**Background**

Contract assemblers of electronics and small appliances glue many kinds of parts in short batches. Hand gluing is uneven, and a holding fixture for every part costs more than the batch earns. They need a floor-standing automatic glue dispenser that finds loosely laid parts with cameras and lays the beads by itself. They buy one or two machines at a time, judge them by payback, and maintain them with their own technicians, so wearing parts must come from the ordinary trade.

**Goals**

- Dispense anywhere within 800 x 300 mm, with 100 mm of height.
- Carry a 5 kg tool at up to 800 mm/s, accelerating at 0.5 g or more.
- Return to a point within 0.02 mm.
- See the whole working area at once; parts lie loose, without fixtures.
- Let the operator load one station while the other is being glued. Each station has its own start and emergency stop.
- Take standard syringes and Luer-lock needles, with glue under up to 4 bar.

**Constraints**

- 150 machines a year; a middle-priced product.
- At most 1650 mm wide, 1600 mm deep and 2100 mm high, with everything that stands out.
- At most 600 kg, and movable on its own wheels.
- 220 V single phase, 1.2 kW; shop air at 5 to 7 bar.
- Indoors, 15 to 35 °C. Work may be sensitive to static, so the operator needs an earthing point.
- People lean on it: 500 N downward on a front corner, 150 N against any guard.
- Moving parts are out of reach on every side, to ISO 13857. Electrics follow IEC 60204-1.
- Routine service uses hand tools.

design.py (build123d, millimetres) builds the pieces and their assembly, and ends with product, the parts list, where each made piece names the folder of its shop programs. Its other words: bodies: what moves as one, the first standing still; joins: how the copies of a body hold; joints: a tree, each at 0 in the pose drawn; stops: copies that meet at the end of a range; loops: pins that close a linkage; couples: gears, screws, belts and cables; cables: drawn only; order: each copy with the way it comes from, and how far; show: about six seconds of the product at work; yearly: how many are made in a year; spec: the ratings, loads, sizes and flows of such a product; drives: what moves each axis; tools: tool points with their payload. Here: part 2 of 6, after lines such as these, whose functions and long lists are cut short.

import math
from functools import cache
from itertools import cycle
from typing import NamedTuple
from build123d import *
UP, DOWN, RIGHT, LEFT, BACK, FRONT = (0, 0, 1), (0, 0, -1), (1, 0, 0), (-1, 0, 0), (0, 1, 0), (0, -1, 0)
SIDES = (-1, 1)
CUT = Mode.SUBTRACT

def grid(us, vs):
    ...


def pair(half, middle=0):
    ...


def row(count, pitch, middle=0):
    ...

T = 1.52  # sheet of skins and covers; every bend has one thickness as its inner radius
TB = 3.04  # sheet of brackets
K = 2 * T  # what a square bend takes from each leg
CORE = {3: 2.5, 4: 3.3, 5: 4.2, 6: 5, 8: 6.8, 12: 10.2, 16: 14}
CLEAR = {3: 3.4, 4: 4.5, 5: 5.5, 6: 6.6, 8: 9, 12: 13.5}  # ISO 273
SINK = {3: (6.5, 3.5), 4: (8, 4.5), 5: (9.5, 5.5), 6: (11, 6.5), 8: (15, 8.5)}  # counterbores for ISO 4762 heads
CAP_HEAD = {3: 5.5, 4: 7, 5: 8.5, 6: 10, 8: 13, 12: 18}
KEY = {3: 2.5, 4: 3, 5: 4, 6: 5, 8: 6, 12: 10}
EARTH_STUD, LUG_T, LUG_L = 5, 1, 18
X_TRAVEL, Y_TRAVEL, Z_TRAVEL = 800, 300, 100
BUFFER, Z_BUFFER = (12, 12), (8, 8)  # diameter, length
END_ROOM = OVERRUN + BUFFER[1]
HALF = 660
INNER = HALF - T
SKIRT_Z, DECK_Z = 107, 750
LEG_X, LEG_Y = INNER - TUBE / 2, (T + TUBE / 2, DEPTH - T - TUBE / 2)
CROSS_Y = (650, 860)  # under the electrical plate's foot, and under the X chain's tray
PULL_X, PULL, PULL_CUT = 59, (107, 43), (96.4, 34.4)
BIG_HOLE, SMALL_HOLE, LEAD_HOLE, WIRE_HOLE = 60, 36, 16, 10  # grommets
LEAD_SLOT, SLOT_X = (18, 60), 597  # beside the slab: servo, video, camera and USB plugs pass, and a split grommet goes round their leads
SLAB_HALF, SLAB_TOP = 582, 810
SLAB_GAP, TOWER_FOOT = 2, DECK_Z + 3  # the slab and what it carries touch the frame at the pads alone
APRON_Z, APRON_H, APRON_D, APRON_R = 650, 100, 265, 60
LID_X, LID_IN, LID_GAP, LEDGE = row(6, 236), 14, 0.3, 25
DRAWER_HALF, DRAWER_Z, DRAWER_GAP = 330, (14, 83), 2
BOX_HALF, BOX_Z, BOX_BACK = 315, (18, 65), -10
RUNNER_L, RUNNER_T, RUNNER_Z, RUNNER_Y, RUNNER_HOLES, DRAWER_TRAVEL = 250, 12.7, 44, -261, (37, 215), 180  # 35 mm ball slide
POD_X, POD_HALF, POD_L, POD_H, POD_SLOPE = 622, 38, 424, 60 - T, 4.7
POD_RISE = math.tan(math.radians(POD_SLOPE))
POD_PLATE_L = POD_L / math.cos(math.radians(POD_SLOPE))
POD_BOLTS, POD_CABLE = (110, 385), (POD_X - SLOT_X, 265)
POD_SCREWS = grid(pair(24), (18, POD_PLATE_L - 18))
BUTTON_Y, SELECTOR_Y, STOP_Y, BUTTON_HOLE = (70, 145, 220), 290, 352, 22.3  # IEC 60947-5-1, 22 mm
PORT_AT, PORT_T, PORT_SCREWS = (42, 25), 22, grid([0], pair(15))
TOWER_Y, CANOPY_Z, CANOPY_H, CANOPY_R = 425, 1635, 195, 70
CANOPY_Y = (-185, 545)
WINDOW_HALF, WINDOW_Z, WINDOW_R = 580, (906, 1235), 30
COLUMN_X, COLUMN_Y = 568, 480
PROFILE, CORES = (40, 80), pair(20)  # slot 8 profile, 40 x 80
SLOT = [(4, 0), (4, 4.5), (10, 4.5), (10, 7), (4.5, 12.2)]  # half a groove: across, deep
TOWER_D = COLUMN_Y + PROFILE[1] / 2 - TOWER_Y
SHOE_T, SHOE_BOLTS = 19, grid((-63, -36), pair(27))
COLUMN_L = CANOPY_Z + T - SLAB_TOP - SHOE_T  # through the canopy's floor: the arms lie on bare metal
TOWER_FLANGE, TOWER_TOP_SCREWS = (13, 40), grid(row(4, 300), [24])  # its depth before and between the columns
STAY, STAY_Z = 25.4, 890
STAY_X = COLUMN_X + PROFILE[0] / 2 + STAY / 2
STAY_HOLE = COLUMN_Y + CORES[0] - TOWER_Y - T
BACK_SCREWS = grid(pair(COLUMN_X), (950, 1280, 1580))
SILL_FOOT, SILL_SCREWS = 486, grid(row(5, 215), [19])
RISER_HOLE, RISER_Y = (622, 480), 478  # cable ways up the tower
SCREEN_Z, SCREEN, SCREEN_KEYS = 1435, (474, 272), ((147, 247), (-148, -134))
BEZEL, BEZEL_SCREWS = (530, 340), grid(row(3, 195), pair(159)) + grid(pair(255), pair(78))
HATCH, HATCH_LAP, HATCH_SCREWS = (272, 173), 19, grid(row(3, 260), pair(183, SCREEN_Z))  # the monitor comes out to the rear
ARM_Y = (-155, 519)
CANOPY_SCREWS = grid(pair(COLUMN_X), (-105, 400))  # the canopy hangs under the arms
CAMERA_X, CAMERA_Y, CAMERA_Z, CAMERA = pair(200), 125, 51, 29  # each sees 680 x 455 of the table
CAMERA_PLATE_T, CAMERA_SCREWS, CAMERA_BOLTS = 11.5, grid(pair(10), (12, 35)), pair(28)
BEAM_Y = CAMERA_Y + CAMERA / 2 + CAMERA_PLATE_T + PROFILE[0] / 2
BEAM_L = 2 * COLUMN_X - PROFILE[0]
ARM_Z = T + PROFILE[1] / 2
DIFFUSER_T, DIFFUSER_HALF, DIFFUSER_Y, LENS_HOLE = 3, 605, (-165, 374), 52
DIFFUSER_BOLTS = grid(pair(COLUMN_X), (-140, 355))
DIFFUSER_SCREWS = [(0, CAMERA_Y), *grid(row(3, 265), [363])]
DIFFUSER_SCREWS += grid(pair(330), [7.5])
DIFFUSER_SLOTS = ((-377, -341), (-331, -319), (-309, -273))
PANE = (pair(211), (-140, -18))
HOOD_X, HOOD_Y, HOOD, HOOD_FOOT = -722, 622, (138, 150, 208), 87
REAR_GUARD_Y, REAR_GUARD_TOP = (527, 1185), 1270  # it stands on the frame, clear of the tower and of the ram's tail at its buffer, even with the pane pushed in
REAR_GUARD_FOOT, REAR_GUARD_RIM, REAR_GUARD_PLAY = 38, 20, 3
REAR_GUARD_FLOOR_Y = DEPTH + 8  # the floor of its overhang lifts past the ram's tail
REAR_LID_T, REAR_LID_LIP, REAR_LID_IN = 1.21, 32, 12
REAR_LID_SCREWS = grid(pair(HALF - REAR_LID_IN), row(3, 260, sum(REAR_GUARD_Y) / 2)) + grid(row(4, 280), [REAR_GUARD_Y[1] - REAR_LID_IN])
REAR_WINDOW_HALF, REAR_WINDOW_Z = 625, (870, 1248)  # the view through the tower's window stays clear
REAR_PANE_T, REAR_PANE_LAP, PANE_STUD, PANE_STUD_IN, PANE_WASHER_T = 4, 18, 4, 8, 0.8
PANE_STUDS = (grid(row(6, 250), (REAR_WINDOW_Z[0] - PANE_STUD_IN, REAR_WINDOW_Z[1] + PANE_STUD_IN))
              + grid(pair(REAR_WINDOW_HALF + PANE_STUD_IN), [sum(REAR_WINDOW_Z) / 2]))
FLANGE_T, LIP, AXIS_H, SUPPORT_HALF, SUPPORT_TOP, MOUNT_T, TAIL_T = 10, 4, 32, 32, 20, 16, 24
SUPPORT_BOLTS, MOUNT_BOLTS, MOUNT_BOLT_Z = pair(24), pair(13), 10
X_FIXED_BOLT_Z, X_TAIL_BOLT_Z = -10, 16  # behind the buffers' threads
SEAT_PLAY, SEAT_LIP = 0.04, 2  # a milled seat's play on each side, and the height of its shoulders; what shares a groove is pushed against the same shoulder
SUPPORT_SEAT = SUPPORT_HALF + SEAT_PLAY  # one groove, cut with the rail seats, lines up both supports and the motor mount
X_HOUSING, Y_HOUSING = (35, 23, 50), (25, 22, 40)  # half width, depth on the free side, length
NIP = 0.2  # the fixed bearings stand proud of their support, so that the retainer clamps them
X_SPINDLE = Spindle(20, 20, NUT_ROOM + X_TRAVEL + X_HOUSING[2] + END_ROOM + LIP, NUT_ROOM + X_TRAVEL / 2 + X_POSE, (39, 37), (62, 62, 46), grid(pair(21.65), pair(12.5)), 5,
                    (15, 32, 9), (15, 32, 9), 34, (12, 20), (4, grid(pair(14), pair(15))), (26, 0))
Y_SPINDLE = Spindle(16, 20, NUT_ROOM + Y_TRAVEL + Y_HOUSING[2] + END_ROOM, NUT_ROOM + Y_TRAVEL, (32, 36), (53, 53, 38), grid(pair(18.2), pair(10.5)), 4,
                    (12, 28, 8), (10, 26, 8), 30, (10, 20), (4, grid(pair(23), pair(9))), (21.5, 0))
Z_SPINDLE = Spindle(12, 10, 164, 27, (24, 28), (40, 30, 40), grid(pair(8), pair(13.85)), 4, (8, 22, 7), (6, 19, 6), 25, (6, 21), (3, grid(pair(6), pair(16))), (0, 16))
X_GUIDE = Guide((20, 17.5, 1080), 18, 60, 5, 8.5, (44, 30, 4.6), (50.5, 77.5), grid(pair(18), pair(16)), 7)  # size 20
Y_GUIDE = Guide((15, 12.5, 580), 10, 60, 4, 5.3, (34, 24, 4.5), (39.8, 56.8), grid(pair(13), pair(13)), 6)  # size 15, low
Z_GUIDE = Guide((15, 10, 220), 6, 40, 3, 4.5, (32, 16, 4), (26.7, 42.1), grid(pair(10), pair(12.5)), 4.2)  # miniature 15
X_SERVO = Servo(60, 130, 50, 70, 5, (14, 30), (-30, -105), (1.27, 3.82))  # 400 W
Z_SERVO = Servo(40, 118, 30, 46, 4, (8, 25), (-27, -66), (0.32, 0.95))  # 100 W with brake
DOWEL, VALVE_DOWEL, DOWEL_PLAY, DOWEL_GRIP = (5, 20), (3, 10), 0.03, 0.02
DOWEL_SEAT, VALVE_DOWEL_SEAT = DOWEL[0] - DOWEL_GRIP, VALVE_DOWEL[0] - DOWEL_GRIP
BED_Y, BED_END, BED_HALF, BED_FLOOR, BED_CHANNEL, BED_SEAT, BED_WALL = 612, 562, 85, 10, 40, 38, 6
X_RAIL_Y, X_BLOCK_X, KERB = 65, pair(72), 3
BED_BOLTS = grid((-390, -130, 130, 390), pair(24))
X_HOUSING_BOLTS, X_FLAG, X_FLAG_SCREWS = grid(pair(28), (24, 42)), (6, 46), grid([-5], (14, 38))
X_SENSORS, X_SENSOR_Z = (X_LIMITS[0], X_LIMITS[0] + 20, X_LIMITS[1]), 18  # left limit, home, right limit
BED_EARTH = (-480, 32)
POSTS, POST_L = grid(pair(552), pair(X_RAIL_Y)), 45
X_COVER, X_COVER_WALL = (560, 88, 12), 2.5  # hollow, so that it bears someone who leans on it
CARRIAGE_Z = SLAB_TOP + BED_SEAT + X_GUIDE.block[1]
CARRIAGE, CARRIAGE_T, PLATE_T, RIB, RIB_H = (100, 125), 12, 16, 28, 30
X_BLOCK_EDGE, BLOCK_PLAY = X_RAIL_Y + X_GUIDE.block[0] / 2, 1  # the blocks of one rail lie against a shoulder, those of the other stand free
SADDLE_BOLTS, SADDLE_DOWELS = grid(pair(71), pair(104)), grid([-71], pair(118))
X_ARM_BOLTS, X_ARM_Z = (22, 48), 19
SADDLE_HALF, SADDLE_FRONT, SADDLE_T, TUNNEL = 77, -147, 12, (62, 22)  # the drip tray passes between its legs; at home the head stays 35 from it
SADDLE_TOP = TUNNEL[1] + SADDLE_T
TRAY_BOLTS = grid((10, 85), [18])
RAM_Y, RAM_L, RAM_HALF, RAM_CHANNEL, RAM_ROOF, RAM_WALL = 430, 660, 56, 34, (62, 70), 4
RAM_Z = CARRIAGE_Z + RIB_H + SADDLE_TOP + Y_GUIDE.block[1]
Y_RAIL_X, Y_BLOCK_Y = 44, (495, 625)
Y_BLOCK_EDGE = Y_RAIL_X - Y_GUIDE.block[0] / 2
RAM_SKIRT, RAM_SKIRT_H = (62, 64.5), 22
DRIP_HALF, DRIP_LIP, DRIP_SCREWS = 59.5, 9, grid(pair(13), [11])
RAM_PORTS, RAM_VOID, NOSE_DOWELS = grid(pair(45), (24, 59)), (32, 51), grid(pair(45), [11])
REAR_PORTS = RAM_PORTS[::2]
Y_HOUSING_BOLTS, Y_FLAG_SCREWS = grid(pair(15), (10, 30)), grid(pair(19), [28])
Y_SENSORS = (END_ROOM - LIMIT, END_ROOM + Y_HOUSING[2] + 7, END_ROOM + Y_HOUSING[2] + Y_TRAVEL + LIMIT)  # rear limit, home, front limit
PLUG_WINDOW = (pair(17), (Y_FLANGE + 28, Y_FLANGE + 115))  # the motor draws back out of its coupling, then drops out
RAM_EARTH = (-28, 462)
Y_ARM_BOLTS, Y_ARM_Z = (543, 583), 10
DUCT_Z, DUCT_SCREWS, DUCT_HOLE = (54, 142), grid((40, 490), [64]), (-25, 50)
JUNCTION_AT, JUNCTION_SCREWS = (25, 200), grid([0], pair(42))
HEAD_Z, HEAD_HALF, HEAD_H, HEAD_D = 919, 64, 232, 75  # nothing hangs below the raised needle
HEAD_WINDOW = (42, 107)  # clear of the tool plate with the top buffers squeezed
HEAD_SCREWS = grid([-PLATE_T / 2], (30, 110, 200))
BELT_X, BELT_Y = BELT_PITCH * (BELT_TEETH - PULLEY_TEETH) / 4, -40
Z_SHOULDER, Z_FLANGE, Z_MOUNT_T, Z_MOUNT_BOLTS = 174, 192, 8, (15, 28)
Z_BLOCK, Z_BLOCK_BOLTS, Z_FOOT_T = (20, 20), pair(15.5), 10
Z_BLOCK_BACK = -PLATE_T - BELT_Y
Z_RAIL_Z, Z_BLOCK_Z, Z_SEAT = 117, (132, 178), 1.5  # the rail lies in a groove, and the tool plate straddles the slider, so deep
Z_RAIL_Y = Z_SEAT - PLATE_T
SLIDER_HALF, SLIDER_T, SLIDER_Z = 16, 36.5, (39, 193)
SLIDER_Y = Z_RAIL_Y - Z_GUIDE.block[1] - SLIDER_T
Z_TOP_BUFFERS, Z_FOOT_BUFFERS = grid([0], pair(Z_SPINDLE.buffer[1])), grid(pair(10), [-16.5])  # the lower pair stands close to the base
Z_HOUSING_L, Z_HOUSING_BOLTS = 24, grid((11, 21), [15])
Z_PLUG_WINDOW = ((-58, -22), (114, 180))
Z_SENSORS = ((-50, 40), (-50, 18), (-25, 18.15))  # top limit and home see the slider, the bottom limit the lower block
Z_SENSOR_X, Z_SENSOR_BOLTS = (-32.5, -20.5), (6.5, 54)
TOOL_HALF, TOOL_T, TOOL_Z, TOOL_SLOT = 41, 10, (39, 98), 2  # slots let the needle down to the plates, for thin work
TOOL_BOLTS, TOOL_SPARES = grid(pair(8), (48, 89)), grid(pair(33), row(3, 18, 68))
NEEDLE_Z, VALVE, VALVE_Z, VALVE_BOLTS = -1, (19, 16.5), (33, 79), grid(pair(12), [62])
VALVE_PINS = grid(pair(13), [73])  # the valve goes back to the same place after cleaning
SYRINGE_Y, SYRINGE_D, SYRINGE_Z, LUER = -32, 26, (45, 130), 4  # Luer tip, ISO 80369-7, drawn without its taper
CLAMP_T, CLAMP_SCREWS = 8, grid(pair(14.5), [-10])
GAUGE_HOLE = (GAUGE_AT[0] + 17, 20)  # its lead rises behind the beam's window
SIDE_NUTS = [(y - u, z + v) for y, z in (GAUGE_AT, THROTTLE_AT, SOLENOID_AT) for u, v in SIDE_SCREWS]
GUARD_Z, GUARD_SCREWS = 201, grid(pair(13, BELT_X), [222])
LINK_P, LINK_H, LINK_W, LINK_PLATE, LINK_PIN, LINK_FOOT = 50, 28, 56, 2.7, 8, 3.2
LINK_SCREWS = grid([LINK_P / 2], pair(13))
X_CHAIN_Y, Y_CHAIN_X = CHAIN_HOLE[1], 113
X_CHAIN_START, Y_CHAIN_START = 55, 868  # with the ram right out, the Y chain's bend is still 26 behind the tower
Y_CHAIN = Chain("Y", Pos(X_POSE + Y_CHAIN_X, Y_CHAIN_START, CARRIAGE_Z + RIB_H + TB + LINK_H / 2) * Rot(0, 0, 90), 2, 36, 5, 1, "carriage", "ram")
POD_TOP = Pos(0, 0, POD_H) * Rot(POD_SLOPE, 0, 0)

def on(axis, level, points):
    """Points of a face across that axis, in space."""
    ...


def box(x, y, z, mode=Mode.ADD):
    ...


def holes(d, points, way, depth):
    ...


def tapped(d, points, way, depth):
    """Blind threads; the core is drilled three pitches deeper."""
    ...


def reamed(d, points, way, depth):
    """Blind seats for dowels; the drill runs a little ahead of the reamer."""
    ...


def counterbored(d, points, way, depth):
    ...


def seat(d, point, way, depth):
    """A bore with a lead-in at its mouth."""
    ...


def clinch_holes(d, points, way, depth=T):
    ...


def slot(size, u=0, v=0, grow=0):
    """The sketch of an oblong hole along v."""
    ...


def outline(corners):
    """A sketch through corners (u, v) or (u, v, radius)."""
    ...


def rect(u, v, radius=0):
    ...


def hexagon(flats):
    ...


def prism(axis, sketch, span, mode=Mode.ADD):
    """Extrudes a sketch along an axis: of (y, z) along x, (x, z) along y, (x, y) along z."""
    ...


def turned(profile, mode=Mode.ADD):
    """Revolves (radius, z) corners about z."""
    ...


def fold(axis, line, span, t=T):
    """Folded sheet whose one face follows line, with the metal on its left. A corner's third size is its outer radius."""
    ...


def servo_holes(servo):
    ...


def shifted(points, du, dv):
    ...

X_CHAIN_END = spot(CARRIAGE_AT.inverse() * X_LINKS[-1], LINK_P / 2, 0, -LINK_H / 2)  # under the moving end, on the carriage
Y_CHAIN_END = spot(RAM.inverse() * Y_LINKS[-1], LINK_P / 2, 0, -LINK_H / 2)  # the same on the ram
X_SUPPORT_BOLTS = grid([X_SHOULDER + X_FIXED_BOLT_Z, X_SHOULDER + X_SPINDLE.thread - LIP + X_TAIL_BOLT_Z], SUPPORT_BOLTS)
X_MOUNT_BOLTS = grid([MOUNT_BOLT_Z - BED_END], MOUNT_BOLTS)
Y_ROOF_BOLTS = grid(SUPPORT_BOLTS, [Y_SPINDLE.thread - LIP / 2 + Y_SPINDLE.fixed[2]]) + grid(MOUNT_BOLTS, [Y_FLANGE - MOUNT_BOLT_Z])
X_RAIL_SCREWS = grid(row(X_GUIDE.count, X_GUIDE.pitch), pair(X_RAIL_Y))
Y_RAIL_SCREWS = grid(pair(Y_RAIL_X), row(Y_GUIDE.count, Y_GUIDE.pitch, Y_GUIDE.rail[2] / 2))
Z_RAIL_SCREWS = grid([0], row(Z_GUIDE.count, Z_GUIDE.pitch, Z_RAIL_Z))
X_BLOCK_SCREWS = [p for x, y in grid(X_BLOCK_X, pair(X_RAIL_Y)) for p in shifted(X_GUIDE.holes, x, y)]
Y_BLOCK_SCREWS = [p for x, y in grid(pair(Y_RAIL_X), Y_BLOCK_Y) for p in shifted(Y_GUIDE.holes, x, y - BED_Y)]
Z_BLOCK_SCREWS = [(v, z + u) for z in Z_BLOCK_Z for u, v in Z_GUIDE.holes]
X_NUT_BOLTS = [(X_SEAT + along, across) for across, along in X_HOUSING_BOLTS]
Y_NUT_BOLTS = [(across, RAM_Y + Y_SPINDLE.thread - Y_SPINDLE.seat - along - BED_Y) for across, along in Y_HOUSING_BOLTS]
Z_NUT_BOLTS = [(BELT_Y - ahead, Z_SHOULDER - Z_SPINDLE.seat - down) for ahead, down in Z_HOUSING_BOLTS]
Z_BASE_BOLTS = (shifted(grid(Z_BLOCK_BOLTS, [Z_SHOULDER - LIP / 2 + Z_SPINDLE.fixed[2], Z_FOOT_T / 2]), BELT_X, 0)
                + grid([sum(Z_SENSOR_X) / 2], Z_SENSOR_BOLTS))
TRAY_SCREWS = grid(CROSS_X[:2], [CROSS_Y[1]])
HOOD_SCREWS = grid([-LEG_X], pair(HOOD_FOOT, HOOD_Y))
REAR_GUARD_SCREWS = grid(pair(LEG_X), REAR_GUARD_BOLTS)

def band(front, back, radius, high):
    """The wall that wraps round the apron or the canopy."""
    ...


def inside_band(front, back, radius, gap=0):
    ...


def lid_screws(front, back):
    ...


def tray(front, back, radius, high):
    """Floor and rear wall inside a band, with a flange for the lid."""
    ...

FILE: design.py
def make_drawer():
    with BuildPart() as drawer:
        fold("y", [(-BOX_HALF, BOX_Z[1]), (-BOX_HALF, BOX_Z[0]), (BOX_HALF, BOX_Z[0]), (BOX_HALF, BOX_Z[1])], (T - APRON_D, BOX_BACK - K))
        fold("x", [(BOX_BACK - LEDGE, BOX_Z[0]), (BOX_BACK, BOX_Z[0]), (BOX_BACK, BOX_Z[1])], pair(BOX_HALF - K))
        holes(CLEAR[4], on("x", -BOX_HALF, [(RUNNER_Y + along, RUNNER_Z) for along in RUNNER_HOLES]), RIGHT, 2 * BOX_HALF)
    return drawer.part


def make_drawer_front():
    with BuildPart() as front:
        prism("y", rect(pair(DRAWER_HALF), DRAWER_Z, 3), (0, T))
        box(pair(PULL_CUT[0] / 2), (0, T), pair(PULL_CUT[1] / 2, sum(DRAWER_Z) / 2), CUT)
    return front.part


def pod_height(y):
    return (y, POD_H + y * POD_RISE)


def make_pod_frame():
    with BuildPart() as frame:
        fold("x", [pod_height(30), pod_height(0), (0, 0), (POD_L, 0), pod_height(POD_L), pod_height(POD_L - 30)], pair(POD_HALF - T))
        holes(CLEAR[5] + 1, on("z", 0, grid(pair(LEG_X - POD_X), POD_BOLTS)), UP, T)
        for x in pair(POD_CABLE[0]):
            prism("z", slot(LEAD_SLOT, x, POD_CABLE[1]), (0, T), CUT)
        with Locations(POD_TOP):
            clinch_holes(3, on("z", 1, POD_SCREWS), DOWN, T + 2)
    return frame.part


def pod_cheek():
    prism("x", outline([(0, 0, K), (POD_L, 0, K), (*pod_height(POD_L), K), (*pod_height(0), K)]), pair(T / 2))


def make_pod_cheek():
    with BuildPart() as cheek:
        pod_cheek()
    return cheek.part


def make_port_cheek():
    with BuildPart() as cheek:
        pod_cheek()
        holes(14, on("x", -T / 2, [PORT_AT]), RIGHT, T)
        clinch_holes(3, on("x", -T / 2, shifted(PORT_SCREWS, *PORT_AT)), RIGHT)
    return cheek.part


def pod_plate(buttons):
    prism("z", rect(pair(POD_HALF), (0, POD_PLATE_L), 2), (0, T))
    holes(CLEAR[3] + 0.6, on("z", 0, POD_SCREWS), UP, T)
    holes(BUTTON_HOLE, on("z", 0, grid([0], buttons)), UP, T)


def make_left_pod_plate():
    with BuildPart() as plate:
        pod_plate((*BUTTON_Y, STOP_Y))
    return plate.part


def make_right_pod_plate():
    with BuildPart() as plate:
        pod_plate((*BUTTON_Y, SELECTOR_Y, STOP_Y))
    return plate.part


# ================================================================ tower and canopy
@cache
def profile_section():
    groove = [(-a, -deep) for a, deep in SLOT[::-1]] + [(a, -deep) for a, deep in SLOT]
    x, y = PROFILE[0] / 2, PROFILE[1] / 2
    mouths = [Location((0, y), 0), Location((0, -y), 180), *[Location((s * x, v), -90 * s) for s in SIDES for v in CORES]]
    with BuildSketch() as section:
        RectangleRounded(*PROFILE, 3)
        with Locations(*mouths):
            Polygon(*groove[::-1], align=None, mode=CUT)
        with Locations(*grid([0], CORES)):
            Circle(CORE[8] / 2, mode=CUT)
        quarter = [(17, 7), (12.5, 7), (5.5, 13.5)]
        half = quarter + [(-u, v) for u, v in quarter[::-1]]
        Polygon(*half, *[(-u, -v) for u, v in half], align=None, mode=CUT)
    return section.sketch


def tapped_profile(length):
    prism("z", profile_section(), (0, length))
    holes(8, on("z", 0, grid([0], CORES)), UP, 24)
    holes(8, on("z", length, grid([0], CORES)), DOWN, 24)


def make_column():
    with BuildPart() as column:
        tapped_profile(COLUMN_L)
    return column.part


def make_camera_beam():
    with BuildPart() as beam:
        tapped_profile(BEAM_L)
    return beam.part


def make_canopy_arm():
    with BuildPart() as arm:
        prism("z", profile_section(), (0, ARM_Y[1] - ARM_Y[0]))
        holes(CLEAR[8], on("y", -PROFILE[1] / 2, [(0, ARM_Y[1] - COLUMN_Y - v) for v in CORES]), BACK, PROFILE[1])
        holes(CLEAR[8], on("x", -PROFILE[0] / 2, grid(CORES, [ARM_Y[1] - BEAM_Y])), RIGHT, PROFILE[0])
    return arm.part


def make_column_shoe():
    with BuildPart() as shoe:
        prism("z", rect((SHOE_BOLTS[0][0] - 14, PROFILE[0] / 2), pair(PROFILE[1] / 2), 3), (0, SHOE_T))
        counterbored(8, on("z", 0, grid([0], CORES)), UP, SHOE_T)
        holes(CLEAR[8], on("z", 0, SHOE_BOLTS), UP, SHOE_T)
    return shoe.part


def make_panel_stay():
    with BuildPart() as stay:
        box(pair(STAY / 2), (0, STAY_HOLE + 12), pair(STAY / 2))
        tapped(4, [(0, 0, 0)], BACK, 10)
        holes(CLEAR[5], [(-STAY / 2, STAY_HOLE, 0)], RIGHT, STAY)
    return stay.part


def screen_opening(z):
    prism("y", rect(pair(SCREEN[0] / 2 + 0.5), pair(SCREEN[1] / 2 + 0.5, z)), (0, T), CUT)
    (left, right), (low, high) = SCREEN_KEYS
    box((left - 0.5, right + 0.5), (0, T), (z + low - 0.5, z + high + 0.5), CUT)
    holes(CLEAR[4], on("y", 0, shifted(BEZEL_SCREWS, 0, z)), BACK, T)


def make_tower_front():
    with BuildPart() as front:
        fold("z", [(-HALF, TOWER_D + T), (-HALF, 0), (HALF, 0), (HALF, TOWER_D + T)], (TOWER_FOOT, CANOPY_Z - K))
        fold("x", [(TOWER_FLANGE[1], CANOPY_Z), (0, CANOPY_Z), (0, CANOPY_Z - LEDGE)], pair(HALF - K))
        for s in SIDES:  # it comes off to the front, past the columns
            box((s * (COLUMN_X - PROFILE[0] / 2 - 3), s * (HALF - K)), TOWER_FLANGE, (CANOPY_Z - T, CANOPY_Z), CUT)
        prism("y", outline([(-WINDOW_HALF, DECK_Z), (WINDOW_HALF, DECK_Z), (WINDOW_HALF, WINDOW_Z[1], WINDOW_R), (-WINDOW_HALF, WINDOW_Z[1], WINDOW_R)]), (0, T), CUT)
        box(pair(SLAB_HALF + 1), (0, T), (DECK_Z, SLAB_TOP + 1), CUT)
        screen_opening(SCREEN_Z)
        holes(CLEAR[4] + 0.5, on("y", 0, grid(pair(STAY_X), [STAY_Z])), BACK, T)
        clinch_holes(4, on("z", CANOPY_Z, TOWER_TOP_SCREWS), DOWN)
    return front.part


def make_tower_back():
    inner, outer, top = COLUMN_X - PROFILE[0] / 2, INNER - 0.5, WINDOW_Z[1]
    half = [(inner, top + K + 2, 1), (inner, SLAB_TOP + 1), (SLAB_HALF + 1, SLAB_TOP + 1), (SLAB_HALF + 1, TOWER_FOOT), (outer, TOWER_FOOT), (outer, CANOPY_Z - 1)]
    with BuildPart() as back:
        prism("y", outline(half + [(-x, *rest) for x, *rest in half[::-1]]), (0, T))
        fold("x", [(K + 2 - TOWER_D, top), (T, top), (T, top + LEDGE)], pair(inner - 3))  # closes the window's head
        holes(CLEAR[5] + 1, on("y", 0, BACK_SCREWS), BACK, T)
        prism("y", rect(pair(HATCH[0]), pair(HATCH[1], SCREEN_Z), 4), (0, T), CUT)
        clinch_holes(3, on("y", 0, HATCH_SCREWS), BACK)
    return back.part


def make_monitor_hatch():
    with BuildPart() as hatch:
        prism("y", rect(pair(HATCH[0] + HATCH_LAP), pair(HATCH[1] + HATCH_LAP, SCREEN_Z), 5), (0, T))
        holes(CLEAR[3] + 0.6, on("y", 0, HATCH_SCREWS), BACK, T)
    return hatch.part


def make_sill():
    with BuildPart() as sill:
        fold("x", [(12, WINDOW_Z[0]), (0, WINDOW_Z[0]), (0, SLAB_TOP + K)], pair(WINDOW_HALF - 0.5))
        fold("x", [(0, SLAB_TOP + LEDGE), (0, SLAB_TOP), (30, SLAB_TOP)], pair(SILL_FOOT))
        holes(CLEAR[5] + 1, on("z", SLAB_TOP, SILL_SCREWS), UP, T)
    return sill.part


def make_bezel():
    with BuildPart() as bezel:
        prism("y", rect(pair(BEZEL[0] / 2), pair(BEZEL[1] / 2), 5), (0, T))
        screen_opening(0)
    return bezel.part


def make_canopy_band():
    with BuildPart() as wall:
        band(*CANOPY_Y, CANOPY_R, CANOPY_H)
    return wall.part


def make_canopy_tray():
    lit = COLUMN_X - PROFILE[0] / 2 - 8
    with BuildPart() as floor:
        tray(*CANOPY_Y, CANOPY_R, CANOPY_H)
        for across, along in (((-lit, -20), (20, 352)), ((20, lit), (20, 352)), (pair(lit), (-155, -5))):
            prism("z", rect(across, along, 10), (0, T), CUT)
        for x in pair(COLUMN_X):
            prism("z", rect(pair(PROFILE[0] / 2 + 1.5, x), pair(PROFILE[1] / 2 + 1.5, COLUMN_Y), 3), (0, T), CUT)
        holes(CLEAR[4] + 1, on("z", 0, shifted(TOWER_TOP_SCREWS, 0, TOWER_Y)), UP, T)
        holes(SMALL_HOLE, on("z", 0, grid(pair(RISER_HOLE[0]), [RISER_HOLE[1]])), UP, T)
        holes(CLEAR[5] + 1, on("z", 0, DIFFUSER_BOLTS + CANOPY_SCREWS), UP, T)
        clinch_holes(3, on("z", 0, DIFFUSER_SCREWS), UP)
    return floor.part


def make_canopy_roof():
    with BuildPart() as roof:
        prism("z", inside_band(*CANOPY_Y, CANOPY_R, LID_GAP), (-T, 0))
        holes(CLEAR[3] + 0.6, on("z", 0, lid_screws(*CANOPY_Y)), DOWN, T)
    return roof.part


def make_diffuser():
    with BuildPart() as sheet:
        prism("z", rect(pair(DIFFUSER_HALF), DIFFUSER_Y, 10), (-DIFFUSER_T, 0))
        prism("z", rect(*PANE, 4), (-DIFFUSER_T, 0), CUT)
        for span in DIFFUSER_SLOTS:
            prism("z", rect(span, (328, 350), 4), (-DIFFUSER_T, 0), CUT)
        holes(LENS_HOLE, on("z", 0, grid(CAMERA_X, [CAMERA_Y])), DOWN, DIFFUSER_T)
        holes(CLEAR[5] + 1, on("z", 0, DIFFUSER_BOLTS), DOWN, DIFFUSER_T)
        holes(12, on("z", 0, CANOPY_SCREWS[::2]), DOWN, DIFFUSER_T)  # round their heads
        holes(CLEAR[3] + 0.6, on("z", 0, DIFFUSER_SCREWS), DOWN, DIFFUSER_T)
    return sheet.part


def make_smoked_pane():
    with BuildPart() as pane:
        prism("z", rect(*[(low - 10, high + 10) for low, high in PANE], 4), (0, DIFFUSER_T))
    return pane.part


def make_camera_plate():
    groove = ARM_Z + CORES[1] - CAMERA_Z
    with BuildPart() as plate:
        prism("y", rect(pair(38), (0, 46), 3), (0, CAMERA_PLATE_T))
        counterbored(3, on("y", CAMERA_PLATE_T, CAMERA_SCREWS), FRONT, CAMERA_PLATE_T)
        holes(CLEAR[5], on("y", 0, grid(CAMERA_BOLTS, [groove])), BACK, CAMERA_PLATE_T)
    return plate.part


def make_motor_hood():
    deep, y, high = HOOD[0], HOOD[1] / 2, HOOD[2]
    overhang = -HALF - HOOD_X
    with BuildPart() as hood:
        fold("z", [(deep, y), (0, y), (0, -y), (deep, -y)], (K, high - K))
        fold("y", [(deep, high), (0, high), (0, 0), (overhang - 1, 0)], pair(y - K))
        fold("x", [(y - T, LEDGE), (y - T, 0), (HOOD_FOOT + 10, 0)], (overhang + 3, deep))
        fold("x", [(-HOOD_FOOT - 10, 0), (T - y, 0), (T - y, LEDGE)], (overhang + 3, deep))
        holes(CLEAR[5] + 1, on("z", 0, shifted(HOOD_SCREWS, -HOOD_X, -HOOD_Y)), UP, T)
    return hood.part


def make_rear_guard():
    """Both sides and the back in one blank, with feet on the deck and a rim for the lid."""
    (front, back), top, play = REAR_GUARD_Y, REAR_GUARD_TOP, REAR_GUARD_PLAY
    foot_starts = (HOOD_Y + HOOD_FOOT + 10 + play, front + K)  # the left one lies behind the motor hood's
    with BuildPart() as guard:
        fold("z", [(HALF - LEDGE, front), (HALF, front), (HALF, back), (-HALF, back), (-HALF, front), (LEDGE - HALF, front)], (DECK_Z + K, top - K))
        fold("x", [(REAR_GUARD_FLOOR_Y, DECK_Z), (back, DECK_Z), (back, top), (back - REAR_GUARD_RIM, top)], pair(HALF - K))
        for s, start in zip(SIDES, foot_starts):
            fold("y", [(s * (HALF - REAR_GUARD_FOOT), DECK_Z), (s * HALF, DECK_Z), (s * HALF, DECK_Z + LEDGE)][::s], (start, REAR_GUARD_FLOOR_Y - 1))
            fold("y", [(s * HALF, top - LEDGE), (s * HALF, top), (s * (HALF - REAR_GUARD_RIM), top)][::s], (front + K, back - REAR_GUARD_RIM - 1))
        prism("x", rect(pair(HOOD[1] / 2 + play, HOOD_Y), (DECK_Z, DECK_Z + HOOD[2] + play), 2), (-HALF, -INNER), CUT)  # round the motor hood
        prism("y", rect(pair(REAR_WINDOW_HALF), REAR_WINDOW_Z, 5), (back - T, back), CUT)
        holes(PANE_STUD, on("y", back, PANE_STUDS), FRONT, T)
        holes(CLEAR[5] + 1, on("z", DECK_Z, REAR_GUARD_SCREWS), UP, T)
        clinch_holes(4, on("z", top, REAR_LID_SCREWS), DOWN)
    return guard.part


def make_rear_guard_lid():
    """A lip stiffens its free edge along the tower."""
    (front, back), t = REAR_GUARD_Y, REAR_LID_T
    with BuildPart() as lid:
        prism("z", rect(pair(INNER), (front + 2 * t, back - T), 2), (0, t))
        fold("x", [(front + LEDGE, t), (front, t), (front, -REAR_LID_LIP)], pair(HALF - LEDGE - 1), t)
        holes(CLEAR[4] + 1, on("z", 0, REAR_LID_SCREWS), UP, t)
    return lid.part


def make_rear_guard_pane():
    """Its holes leave it room to grow with the warmth."""
    (low, high), lap = REAR_WINDOW_Z, REAR_PANE_LAP
    with BuildPart() as pane:
        prism("y", rect(pair(REAR_WINDOW_HALF + lap), (low - lap, high + lap), 5), (0, REAR_PANE_T))
        holes(CLEAR[PANE_STUD] + 1, on("y", 0, PANE_STUDS), BACK, REAR_PANE_T)
    return pane.part


# ================================================================ pieces that the screws share
def support_bores(spindle):
    """Seat of the bearing pair, its lip, the retainer's threads and the buffer's."""
    _, outside, width = spindle.fixed
    face = NIP - 2 * width
    box(pair(2 * outside), pair(2 * outside), (face - NIP, face), CUT)
    seat(outside, (0, 0, face), UP, -face)
    holes(outside - 5, [(0, 0, 0)], UP, LIP)
    tapped(spindle.keeper[0], on("z", face, spindle.keeper[1]), UP, 2 * spindle.keeper[0] + 1)
    tapped(4, [(*spindle.buffer, LIP)], DOWN, 6)


def support_block(span, top=SUPPORT_TOP):
    prism("z", outline([(-SUPPORT_HALF, -AXIS_H), (SUPPORT_HALF, -AXIS_H), (SUPPORT_HALF, top, 2), (-SUPPORT_HALF, top, 2)]), span)


def bolted_from_above(z):
    """So that the X screw comes out with the bed left on the slab."""
    counterbored(6, on("y", SUPPORT_TOP, grid(SUPPORT_BOLTS, [z])), FRONT, SUPPORT_TOP + AXIS_H)


def make_x_fixed_support():
    with BuildPart() as support:
        support_block((-2 * X_SPINDLE.fixed[2], LIP))
        support_bores(X_SPINDLE)
        bolted_from_above(X_FIXED_BOLT_Z)
    return support.part


def make_y_fixed_support():
    span = (-2 * Y_SPINDLE.fixed[2], LIP)
    with BuildPart() as support:
        support_block(span)
        support_bores(Y_SPINDLE)
        tapped(6, on("y", -AXIS_H, grid(SUPPORT_BOLTS, [sum(span) / 2])), BACK, 14)
    return support.part


def retainer(spindle, x, y):
    with BuildPart() as plate:
        prism("z", rect(pair(x), pair(y), 3), (-TB, 0))
        holes(spindle.fixed[1] - 5, [(0, 0, 0)], DOWN, TB)
        holes(CLEAR[spindle.keeper[0]], on("z", 0, spindle.keeper[1]), DOWN, TB)
    return plate.part


def make_x_retainer():
    return retainer(X_SPINDLE, 21, 22)


def make_y_retainer():
    return retainer(Y_SPINDLE, 30, 20)


def make_z_retainer():
    return retainer(Z_SPINDLE, 15, 21)


def make_motor_mount():
    with BuildPart() as mount:
        support_block((0, MOUNT_T), X_SERVO.side / 2)
        seat(X_SERVO.pilot + 0.04, (0, 0, 0), UP, 3.5)
        holes(22, [(0, 0, 0)], UP, MOUNT_T)
        holes(X_SERVO.screw, on("z", 0, servo_holes(X_SERVO)), UP, MOUNT_T)
        tapped(6, on("y", -AXIS_H, grid(MOUNT_BOLTS, [MOUNT_BOLT_Z])), BACK, 14)
    return mount.part


def nut_bores(spindle, length):
    seat(spindle.nut[0] + 0.2, (0, 0, 0), UP, length)
    tapped(spindle.bolt, on("z", 0, spindle.bolts), UP, 2 * spindle.bolt + 1)


# ================================================================ X axis
def bed_section(stock=0):
    """The extrusion; stock is what it brings for milling the underside and the seats of rails and supports."""
    kerb, top = X_RAIL_Y - X_GUIDE.rail[0] / 2, BED_SEAT + KERB
    half = [(BED_HALF, -stock, stock), (BED_HALF, BED_SEAT + stock), (kerb + stock, BED_SEAT + stock), (kerb + stock, top), (BED_CHANNEL, top, 1),
            (BED_CHANNEL, BED_FLOOR + SEAT_LIP, 1), (SUPPORT_SEAT - stock, BED_FLOOR + SEAT_LIP), (SUPPORT_SEAT - stock, BED_FLOOR + stock)]
    with BuildSketch() as section:
        add(outline(half + [(-y, *rest) for y, *rest in half[::-1]]))
        for s in SIDES:
            add(rect(sorted((s * (BED_CHANNEL + BED_WALL), s * (BED_HALF - BED_WALL))), (BED_WALL, BED_SEAT - 12), 2), mode=CUT)
    return section.sketch


def make_x_bed():
    with BuildPart() as bed:
        prism("x", bed_section(), pair(BED_END))
        holes(X_GUIDE.screw, on("z", BED_SEAT, X_RAIL_SCREWS), DOWN, 13)
        holes(4, on("z", BED_SEAT, POSTS), DOWN, 13)
        holes(CLEAR[6], on("z", 0, BED_BOLTS), UP, BED_FLOOR)
        holes(6, on("z", 0, X_SUPPORT_BOLTS), UP, BED_FLOOR)
        counterbored(6, on("z", 0, X_MOUNT_BOLTS), UP, BED_FLOOR)
        holes(8, on("y", BED_HALF, grid(X_SENSORS, [X_SENSOR_Z])), FRONT, BED_HALF - BED_CHANNEL)
        tapped(EARTH_STUD, on("y", BED_HALF, [BED_EARTH]), FRONT, 11)
    return bed.part


def make_x_tail_support():
    with BuildPart() as support:
        support_block((0, TAIL_T))
        seat(X_SPINDLE.loose[1], (0, 0, 0), UP, TAIL_T)
        tapped(4, [(*X_SPINDLE.buffer, 0)], UP, 6)
        bolted_from_above(X_TAIL_BOLT_Z)
    return support.part


def make_x_nut_housing():
    x, low, length = X_HOUSING
    top = CARRIAGE_Z - SLAB_TOP - BED_FLOOR - AXIS_H
    with BuildPart() as housing:
        box(pair(x), (-low, top), (0, length))
        nut_bores(X_SPINDLE, length)
        tapped(5, on("y", top, X_HOUSING_BOLTS), FRONT, 11)
        tapped(3, on("x", x, X_FLAG_SCREWS), LEFT, 6)
    return housing.part


def make_x_flag():
    with BuildPart() as flag:
        prism("x", rect((-28, 2), X_FLAG, 2), (0, T))
        holes(CLEAR[3], on("x", 0, X_FLAG_SCREWS), RIGHT, T)
    return flag.part


def make_x_carriage():
    (x, y), inner = CARRIAGE, CARRIAGE[1] - RIB
    with BuildPart() as carriage:
        box(pair(x), pair(y), (-SEAT_LIP, RIB_H))
        box(pair(x), pair(inner), (CARRIAGE_T, RIB_H), CUT)  # the cover passes between the two risers
        box(pair(x), (-X_BLOCK_EDGE - BLOCK_PLAY, X_BLOCK_EDGE), (-SEAT_LIP, 0), CUT)
        counterbored(5, on("z", CARRIAGE_T, X_BLOCK_SCREWS + X_NUT_BOLTS), DOWN, CARRIAGE_T)
        tapped(6, on("z", RIB_H, SADDLE_BOLTS), DOWN, 16)
        holes(DOWEL_SEAT, on("z", RIB_H, SADDLE_DOWELS), DOWN, RIB_H + SEAT_LIP)
        tapped(5, on("y", y, grid(X_ARM_BOLTS, [X_ARM_Z])), FRONT, 10)
    return carriage.part


def cover_section():
    (_, y, high), wall = X_COVER, X_COVER_WALL
    cell = (2 * y - wall) / 3
    with BuildSketch() as section:
        add(rect(pair(y), (0, high), 2))
        for middle in row(3, cell):
            add(rect(pair((cell - wall) / 2, middle), (wall, high - wall), 1), mode=CUT)
    return section.sketch


def make_x_cover():
    x, _, high = X_COVER
    with BuildPart() as cover:
        prism("x", cover_section(), pair(x))
        holes(CLEAR[4], on("z", 0, POSTS), UP, X_COVER_WALL)
        holes(9, on("z", high, POSTS), DOWN, X_COVER_WALL)  # the heads pass through
    return cover.part

def make_saddle():
    along, land = (SADDLE_FRONT, CARRIAGE[1]), SADDLE_TOP + SEAT_LIP
    with BuildPart() as saddle:
        prism("z", rect(pair(SADDLE_HALF), along, 3), (0, SADDLE_TOP))
        box((BLOCK_PLAY - Y_BLOCK_EDGE, Y_BLOCK_EDGE), along, (SADDLE_TOP, land))
        box(pair(TUNNEL[0]), along, (0, TUNNEL[1]), CUT)
        counterbored(4, on("z", TUNNEL[1], Y_BLOCK_SCREWS), UP, SADDLE_T)
        counterbored(5, on("z", TUNNEL[1], Y_NUT_BOLTS), UP, land - TUNNEL[1])
        holes(CLEAR[6], on("z", 0, SADDLE_BOLTS), UP, SADDLE_TOP)
        holes(DOWEL[0] + DOWEL_PLAY, on("z", 0, SADDLE_DOWELS), UP, SADDLE_TOP)
        tapped(4, on("x", SADDLE_HALF, TRAY_BOLTS), LEFT, 9)
    return saddle.part


def make_x_chain_tray():
    edge = -LINK_W / 2 - 2 * TB - 1
    with BuildPart() as guide:
        fold("x", [(edge, 20), (edge, 0), (CROSS_Y[1] - X_CHAIN_Y + 10, 0)], (-470, X_CHAIN_START + 5), TB)
        holes(CLEAR[5] + 1, on("z", 0, shifted(TRAY_SCREWS, 0, -X_CHAIN_Y)), UP, TB)
        holes(4, on("z", 0, [(X_CHAIN_START - u, v) for u, v in LINK_SCREWS]), UP, TB)
    return guide.part


def make_x_chain_arm():
    x, y, z = X_CHAIN_END
    y -= CARRIAGE[1]
    with BuildPart() as arm:
        fold("x", [(0, X_ARM_Z + 9), (0, z - TB), (y + LINK_W / 2, z - TB)], (X_ARM_BOLTS[0] - 8, x + LINK_P - 5), TB)
        holes(CLEAR[5], on("y", 0, grid(X_ARM_BOLTS, [X_ARM_Z])), BACK, TB)
        holes(4, on("z", z, [(x, y + v) for _, v in LINK_SCREWS]), DOWN, TB)
    return arm.part


def make_y_chain_tray():
    foot = Y_CHAIN_START - BED_Y
    front = foot - Y_CHAIN.lower * LINK_P - (Y_TRAVEL + END_ROOM) / 2
    with BuildPart() as guide:
        fold("y", [(SADDLE_HALF, TRAY_BOLTS[0][1] + 8), (SADDLE_HALF, 0), (Y_CHAIN_X + LINK_W / 2, 0)], (front, foot), TB)
        holes(CLEAR[4], on("x", SADDLE_HALF, TRAY_BOLTS), RIGHT, TB)
        holes(4, on("z", 0, [(Y_CHAIN_X + v, foot - u) for u, v in LINK_SCREWS]), UP, TB)
    return guide.part


# ================================================================ Y axis
def ram_section(stock=0):
    """The extrusion, with a skirt outside each rail; stock is what it brings for milling the seats of rails and supports."""
    kerb = Y_RAIL_X + Y_GUIDE.rail[0] / 2 - stock
    inner, outer = RAM_SKIRT
    half = [(SUPPORT_SEAT - stock, RAM_ROOF[0] - stock), (SUPPORT_SEAT - stock, RAM_ROOF[0] - SEAT_LIP), (RAM_CHANNEL, RAM_ROOF[0] - SEAT_LIP), (RAM_CHANNEL, -stock),
            (kerb, -stock), (kerb, -KERB), (inner, -KERB, 1), (inner, -RAM_SKIRT_H, 1), (outer, -RAM_SKIRT_H, 1), (outer, 0, 1), (RAM_HALF, 0, 1), (RAM_HALF, RAM_ROOF[1], 2)]
    with BuildSketch() as section:
        add(outline(half + [(-x, *rest) for x, *rest in half[::-1]]))
        for s in SIDES:
            add(rect(sorted((s * (RAM_CHANNEL + RAM_WALL), s * (RAM_HALF - RAM_WALL))), RAM_VOID, 2), mode=CUT)
        with Locations(*RAM_PORTS):
            Circle(CORE[6] / 2, mode=CUT)
    return section.sketch


def make_y_ram():
    roof = RAM_ROOF[1] - RAM_ROOF[0]
    with BuildPart() as ram:
        prism("y", ram_section(), (0, RAM_L))
        tapped(Y_GUIDE.screw, on("z", 0, Y_RAIL_SCREWS), UP, 12)
        holes(6, on("y", 0, RAM_PORTS), BACK, 18)
        holes(6, on("y", RAM_L, REAR_PORTS), FRONT, 18)
        reamed(DOWEL_SEAT, on("y", 0, NOSE_DOWELS), BACK, DOWEL[1] / 2 + 1)
        holes(CLEAR[6], on("z", RAM_ROOF[1], Y_ROOF_BOLTS), DOWN, roof)
        holes(8, on("z", RAM_ROOF[1], grid([0], Y_SENSORS)), DOWN, roof)
        holes(4, on("z", RAM_ROOF[1], shifted(JUNCTION_SCREWS, *JUNCTION_AT)), DOWN, roof)
        holes(EARTH_STUD, [(*RAM_EARTH, RAM_ROOF[1])], DOWN, roof)
        prism("z", rect(*PLUG_WINDOW, 7), RAM_ROOF, CUT)
        tapped(3, on("x", RAM_HALF, DUCT_SCREWS), LEFT, 6)
        tapped(3, on("x", -RAM_HALF, DUCT_SCREWS), RIGHT, 6)
        tapped(5, on("x", RAM_HALF, grid(Y_ARM_BOLTS, [Y_ARM_Z])), LEFT, 10)
    return ram.part


def make_y_nut_housing():
    x, top, length = Y_HOUSING
    foot = RAM_ROOF[0] - AXIS_H + Y_GUIDE.block[1] - SEAT_LIP
    with BuildPart() as housing:
        box(pair(x), (-top, foot), (0, length))
        nut_bores(Y_SPINDLE, length)
        tapped(5, on("y", foot, Y_HOUSING_BOLTS), FRONT, 11)
        tapped(3, on("y", -top, Y_FLAG_SCREWS), BACK, 6)
    return housing.part


def make_y_flag():
    with BuildPart() as flag:
        prism("y", rect(pair(Y_HOUSING[0]), (0, Y_HOUSING[2]), 2), (-T, 0))
        holes(CLEAR[3], on("y", 0, Y_FLAG_SCREWS), FRONT, T)
    return flag.part


def make_drip_tray():
    """Shuts the ram from below, so that no grease reaches the work and no hand the screw."""
    floor, back = HEAD_Z - RAM_Z, RAM_L + T
    with BuildPart() as pan:
        fold("y", [(-DRIP_HALF, floor + DRIP_LIP), (-DRIP_HALF, floor), (DRIP_HALF, floor), (DRIP_HALF, floor + DRIP_LIP)], (K, back - K))
        fold("x", [(0, floor + DRIP_SCREWS[0][1] + 8), (0, floor), (back, floor), (back, REAR_PORTS[0][1] + 11)], pair(DRIP_HALF - K))
        clinch_holes(4, on("y", 0, shifted(DRIP_SCREWS, 0, floor)), BACK)
        holes(CLEAR[6] + 0.4, on("y", RAM_L, REAR_PORTS), BACK, T)
    return pan.part


def make_y_chain_arm():
    x, y, z = Y_CHAIN_END
    x -= RAM_HALF
    with BuildPart() as arm:
        fold("y", [(x + LINK_W / 2, z), (0, z), (0, Y_ARM_Z - 8)], (Y_ARM_BOLTS[0] - 8, Y_ARM_BOLTS[1] + 8), TB)
        holes(CLEAR[5], on("x", 0, grid(Y_ARM_BOLTS, [Y_ARM_Z])), RIGHT, TB)
        holes(4, on("z", z, [(x + v, y) for _, v in LINK_SCREWS]), DOWN, TB)
    return arm.part


def make_ram_cover():
    x, (low, top) = RAM_HALF + T, DUCT_Z
    with BuildPart() as cover:
        fold("y", [(x, low), (x, top), (-x, top), (-x, low)], (1, RAM_L - K))
        fold("x", [(RAM_L, RAM_ROOF[1] + 1), (RAM_L, top), (RAM_L - LEDGE, top)], pair(x - K))
        box((RAM_HALF, x), (Y_ARM_BOLTS[0] - 12, RAM_L), (low, top - 11), CUT)  # the cables come in from the chain
        holes(CLEAR[3] + 0.6, on("x", -x, DUCT_SCREWS), RIGHT, 2 * x)
        holes(SMALL_HOLE, [(*DUCT_HOLE, top)], DOWN, T)
    return cover.part


# ================================================================ Z head
def make_z_base():
    x, screw_z = HEAD_HALF - T, RAM_Z + RAM_ROOF[0] - AXIS_H - HEAD_Z
    _, outside, width = Y_SPINDLE.loose
    with BuildPart() as base:
        prism("y", rect(pair(x), (0, HEAD_H - T - 0.5), 2), (-PLATE_T, 0))
        seat(outside, (0, 0, screw_z), FRONT, width + 1)  # the Y screw's floating bearing
        holes(outside - 5, [(0, 0, screw_z)], FRONT, 12.5)
        tapped(4, [(-Y_SPINDLE.buffer[0], 0, screw_z)], FRONT, 6)
        counterbored(6, on("y", -PLATE_T, shifted(RAM_PORTS, 0, RAM_Z - HEAD_Z)), BACK, PLATE_T)
        holes(DOWEL[0] + DOWEL_PLAY, on("y", 0, shifted(NOSE_DOWELS, 0, RAM_Z - HEAD_Z)), FRONT, PLATE_T)
        counterbored(4, on("y", -PLATE_T, DRIP_SCREWS), BACK, PLATE_T)
        box(pair(Z_GUIDE.rail[0] / 2 + SEAT_PLAY), (-PLATE_T, Z_RAIL_Y), (0, HEAD_H), CUT)
        tapped(Z_GUIDE.screw, on("y", Z_RAIL_Y, Z_RAIL_SCREWS), BACK, 8)
        holes(4, on("y", -PLATE_T, Z_BASE_BOLTS), BACK, PLATE_T)
        tapped(3, on("y", -PLATE_T, GUARD_SCREWS), BACK, 6)
        prism("y", rect(*Z_PLUG_WINDOW, 7), (-PLATE_T, 0), CUT)
        for up in Z_MOUNT_BOLTS:  # the motor slides here to tension the belt
            prism("y", rect(pair(4.5, -BELT_X), pair(2.6, Z_FLANGE + up), 2.5), (-PLATE_T, 0), CUT)
        tapped(3, on("x", x, HEAD_SCREWS), LEFT, 7)
        tapped(3, on("x", -x, HEAD_SCREWS), RIGHT, 7)
    return base.part


def z_block(span):
    box(pair(Z_BLOCK[0]), (-Z_BLOCK_BACK, Z_BLOCK[1]), span)
    holes(CLEAR[4], on("y", Z_BLOCK[1], grid(Z_BLOCK_BOLTS, [sum(span) / 2])), FRONT, Z_BLOCK[1] + Z_BLOCK_BACK)


def make_z_fixed_support():
    with BuildPart() as support:
        z_block((-2 * Z_SPINDLE.fixed[2], LIP))
        support_bores(Z_SPINDLE)
        tapped(4, [(*Z_TOP_BUFFERS[0], LIP)], DOWN, 6)  # the rear buffer
    return support.part


def make_z_tail_support():
    with BuildPart() as support:
        z_block((0, Z_FOOT_T))
        seat(Z_SPINDLE.loose[1], (0, 0, 0), UP, Z_FOOT_T)
        holes(4, on("z", 0, Z_FOOT_BUFFERS), UP, Z_FOOT_T)
    return support.part


def make_z_nut_housing():
    with BuildPart() as housing:
        box((SLIDER_HALF - BELT_X, 19.75), (Z_FOOT_BUFFERS[0][1] - BUFFER[0] / 2, 26), (0, Z_HOUSING_L))
        nut_bores(Z_SPINDLE, Z_HOUSING_L)
        tapped(4, on("x", SLIDER_HALF - BELT_X, Z_HOUSING_BOLTS), RIGHT, 8.5)
    return housing.part


def make_z_motor_mount():
    half, leg = Z_SERVO.side / 2 + 1, (Z_BLOCK_BACK - 8, Z_BLOCK_BACK)
    with BuildPart() as mount:
        prism("z", rect(pair(half), (-half, Z_BLOCK_BACK)), (0, Z_MOUNT_T))
        box(pair(10), leg, (0, Z_MOUNT_BOLTS[1] + 6))
        seat(Z_SERVO.pilot + 0.04, (0, 0, 0), UP, Z_MOUNT_T)
        holes(Z_SERVO.screw, on("z", 0, servo_holes(Z_SERVO)), UP, Z_MOUNT_T)
        holes(4, on("y", leg[1], grid([0], Z_MOUNT_BOLTS)), FRONT, leg[1] - leg[0])
    return mount.part


def make_belt_guard():
    """Shuts the belt's room from below, against fingers and the belt's dust."""
    x, front, back, block = HEAD_HALF - 5.5, 3 - HEAD_D, -PLATE_T - K, Z_GUIDE.block[0] / 2 + 1.5
    past_mount, past_block, mount = -PLATE_T - 9.5, -PLATE_T - Z_GUIDE.block[1] - 1.5, -BELT_X - 13.5
    with BuildPart() as guard:
        prism("z", outline([(-x, front, 3), (x, front, 3), (x, back), (block, back), (block, past_block, 1), (-block, past_block, 1), (-block, past_mount, 1),
                            (mount, past_mount, 1), (mount, back, 1), (-x, back, 1)]), (GUARD_Z, GUARD_Z + T))
        fold("x", [(back - 5, GUARD_Z), (-PLATE_T, GUARD_Z), (-PLATE_T, GUARD_SCREWS[0][1] + 5)], (block, x))
        holes(22, on("z", GUARD_Z, grid(pair(BELT_X), [BELT_Y])), UP, T)
        holes(CLEAR[3], on("y", -PLATE_T, GUARD_SCREWS), FRONT, T)
    return guard.part


def make_z_sensor_block():
    front = BELT_Y - Z_BLOCK[1]
    with BuildPart() as block:
        box(Z_SENSOR_X, (front, -PLATE_T), (1, Z_SENSOR_BOLTS[1] + 6))
        holes(8, on("x", Z_SENSOR_X[0], Z_SENSORS), RIGHT, Z_SENSOR_X[1] - Z_SENSOR_X[0])
        holes(CLEAR[4], on("y", front, grid([sum(Z_SENSOR_X) / 2], Z_SENSOR_BOLTS)), BACK, -PLATE_T - front)
    return block.part


def make_z_slider():
    with BuildPart() as slider:
        box(pair(SLIDER_HALF), (SLIDER_Y, SLIDER_Y + SLIDER_T), SLIDER_Z)
        holes(CLEAR[3], on("y", SLIDER_Y, Z_BLOCK_SCREWS), BACK, SLIDER_T)
        tapped(4, on("y", SLIDER_Y, TOOL_BOLTS), BACK, 12)
        counterbored(4, on("x", -SLIDER_HALF, Z_NUT_BOLTS), RIGHT, 2 * SLIDER_HALF)
    return slider.part


def make_tool_plate():
    with BuildPart() as plate:
        prism("y", rect(pair(TOOL_HALF), TOOL_Z, 2), (-TOOL_T, Z_SEAT))
        box(pair(SLIDER_HALF + SEAT_PLAY), (0, Z_SEAT), TOOL_Z, CUT)
        for x, z in TOOL_BOLTS:
            for wide, deep in ((CLEAR[4], TOOL_T), SINK[4]):
                prism("y", slot((wide, wide + TOOL_SLOT), x, z + TOOL_SLOT / 2), (-TOOL_T, deep - TOOL_T), CUT)
        holes(4, on("y", -TOOL_T, shifted(VALVE_BOLTS, 0, NEEDLE_Z)), BACK, TOOL_T)
        holes(VALVE_DOWEL_SEAT, on("y", -TOOL_T, shifted(VALVE_PINS, 0, NEEDLE_Z)), BACK, TOOL_T)
        holes(5, on("y", -TOOL_T, TOOL_SPARES), BACK, TOOL_T + Z_SEAT)  # for the holders of other valves
    return plate.part


def make_syringe_clamp():
    x, y = VALVE
    with BuildPart() as clamp:
        prism("z", outline([(-x, y - 0.5, 2), (-x, SYRINGE_Y - 18, 12), (x, SYRINGE_Y - 18, 12), (x, y - 0.5, 2)]), (0, CLAMP_T))
        holes(23, [(0, 0, 0)], UP, CLAMP_T)
        seat(SYRINGE_D + 0.2, (0, SYRINGE_Y, CLAMP_T), DOWN, CLAMP_T)
        holes(CLEAR[3], on("z", 0, CLAMP_SCREWS), UP, CLAMP_T)
        holes(4, [(-x, SYRINGE_Y, CLAMP_T / 2)], RIGHT, x)
    return clamp.part


def make_head_cover():
    x, front = HEAD_HALF, -HEAD_D
    with BuildPart() as cover:
        fold("z", [(-x, 0), (-x, front), (x, front), (x, 0)], (0, HEAD_H - K))
        fold("x", [(0, HEAD_H), (front, HEAD_H), (front, HEAD_H - LEDGE)], pair(x - K))
        prism("y", outline([(-HEAD_WINDOW[0], 0), (HEAD_WINDOW[0], 0), (*HEAD_WINDOW, 2), (-HEAD_WINDOW[0], HEAD_WINDOW[1], 2)]), (front, front + T), CUT)
        holes(CLEAR[3] + 0.6, on("x", -x, HEAD_SCREWS), RIGHT, 2 * x)
        clinch_holes(3, on("x", -x, SIDE_NUTS), RIGHT)
        holes(LEAD_HOLE, [(-x, *GAUGE_HOLE)], RIGHT, T)
    return cover.part


# ================================================================ bought parts
@cache
def cap_screw(d, length):
    """ISO 4762."""
    head, end = CAP_HEAD[d] / 2, min(0.12 * d, 0.6)
    with BuildPart() as screw:
        turned([(0, -length), (d / 2 - end, -length), (d / 2, end - length), (d / 2, 0), (head, 0), (head, 0.9 * d), (0.9 * head, d), (0, d)])
        prism("z", hexagon(KEY[d]), (0.45 * d, d), CUT)
    return screw.part


@cache
def button_screw(d, length):
    """ISO 7380."""
    head, high, end = 0.95 * d, 0.55 * d, 0.12 * d
    with BuildPart() as screw:
        turned([(0, -length), (d / 2 - end, -length), (d / 2, end - length), (d / 2, 0), (head, 0), (head, 0.15 * high), (0.9 * head, 0.4 * high), (0.41 * head, high), (0, high)])
        prism("z", hexagon({3: 2, 4: 2.5, 5: 3}[d]), (0.35 * high, high), CUT)
    return screw.part


def flat_screw(d, length):
    """ISO 10642."""
    with BuildPart() as screw:
        turned([(0, -length), (d / 2 - 0.5, -length), (d / 2, 0.5 - length), (d / 2, -0.62 * d), (1.12 * d, 0), (0, 0)])
        prism("z", hexagon(0.6 * d), (-0.4 * d, 0), CUT)
    return screw.part


def set_screw(d, length):
    """ISO 4026."""
    with BuildPart() as screw:
        turned([(0, -length), (0.32 * d, -length), (d / 2, 0.18 * d - length), (d / 2, 0), (0, 0)])
        prism("z", hexagon(d / 2), (-d / 2, 0), CUT)
    return screw.part


def hex_nut(d, flats, high):
    with BuildPart() as nut:
        prism("z", hexagon(flats), (0, high))
        Hole(d / 2)
    return nut.part


def make_pane_nut():
    """ISO 10511 M4, with a nylon insert."""
    with BuildPart() as nut:
        prism("z", hexagon(7), (0, 3.2))
        turned([(0, 3.2), (3.3, 3.2), (2.8, 5), (0, 5)])
        Hole(PANE_STUD / 2)
    return nut.part


def ring(bore, outside, low, high):
    with BuildPart() as part:
        turned([(bore / 2, low), (outside / 2, low), (outside / 2, high), (bore / 2, high)])
    return part.part
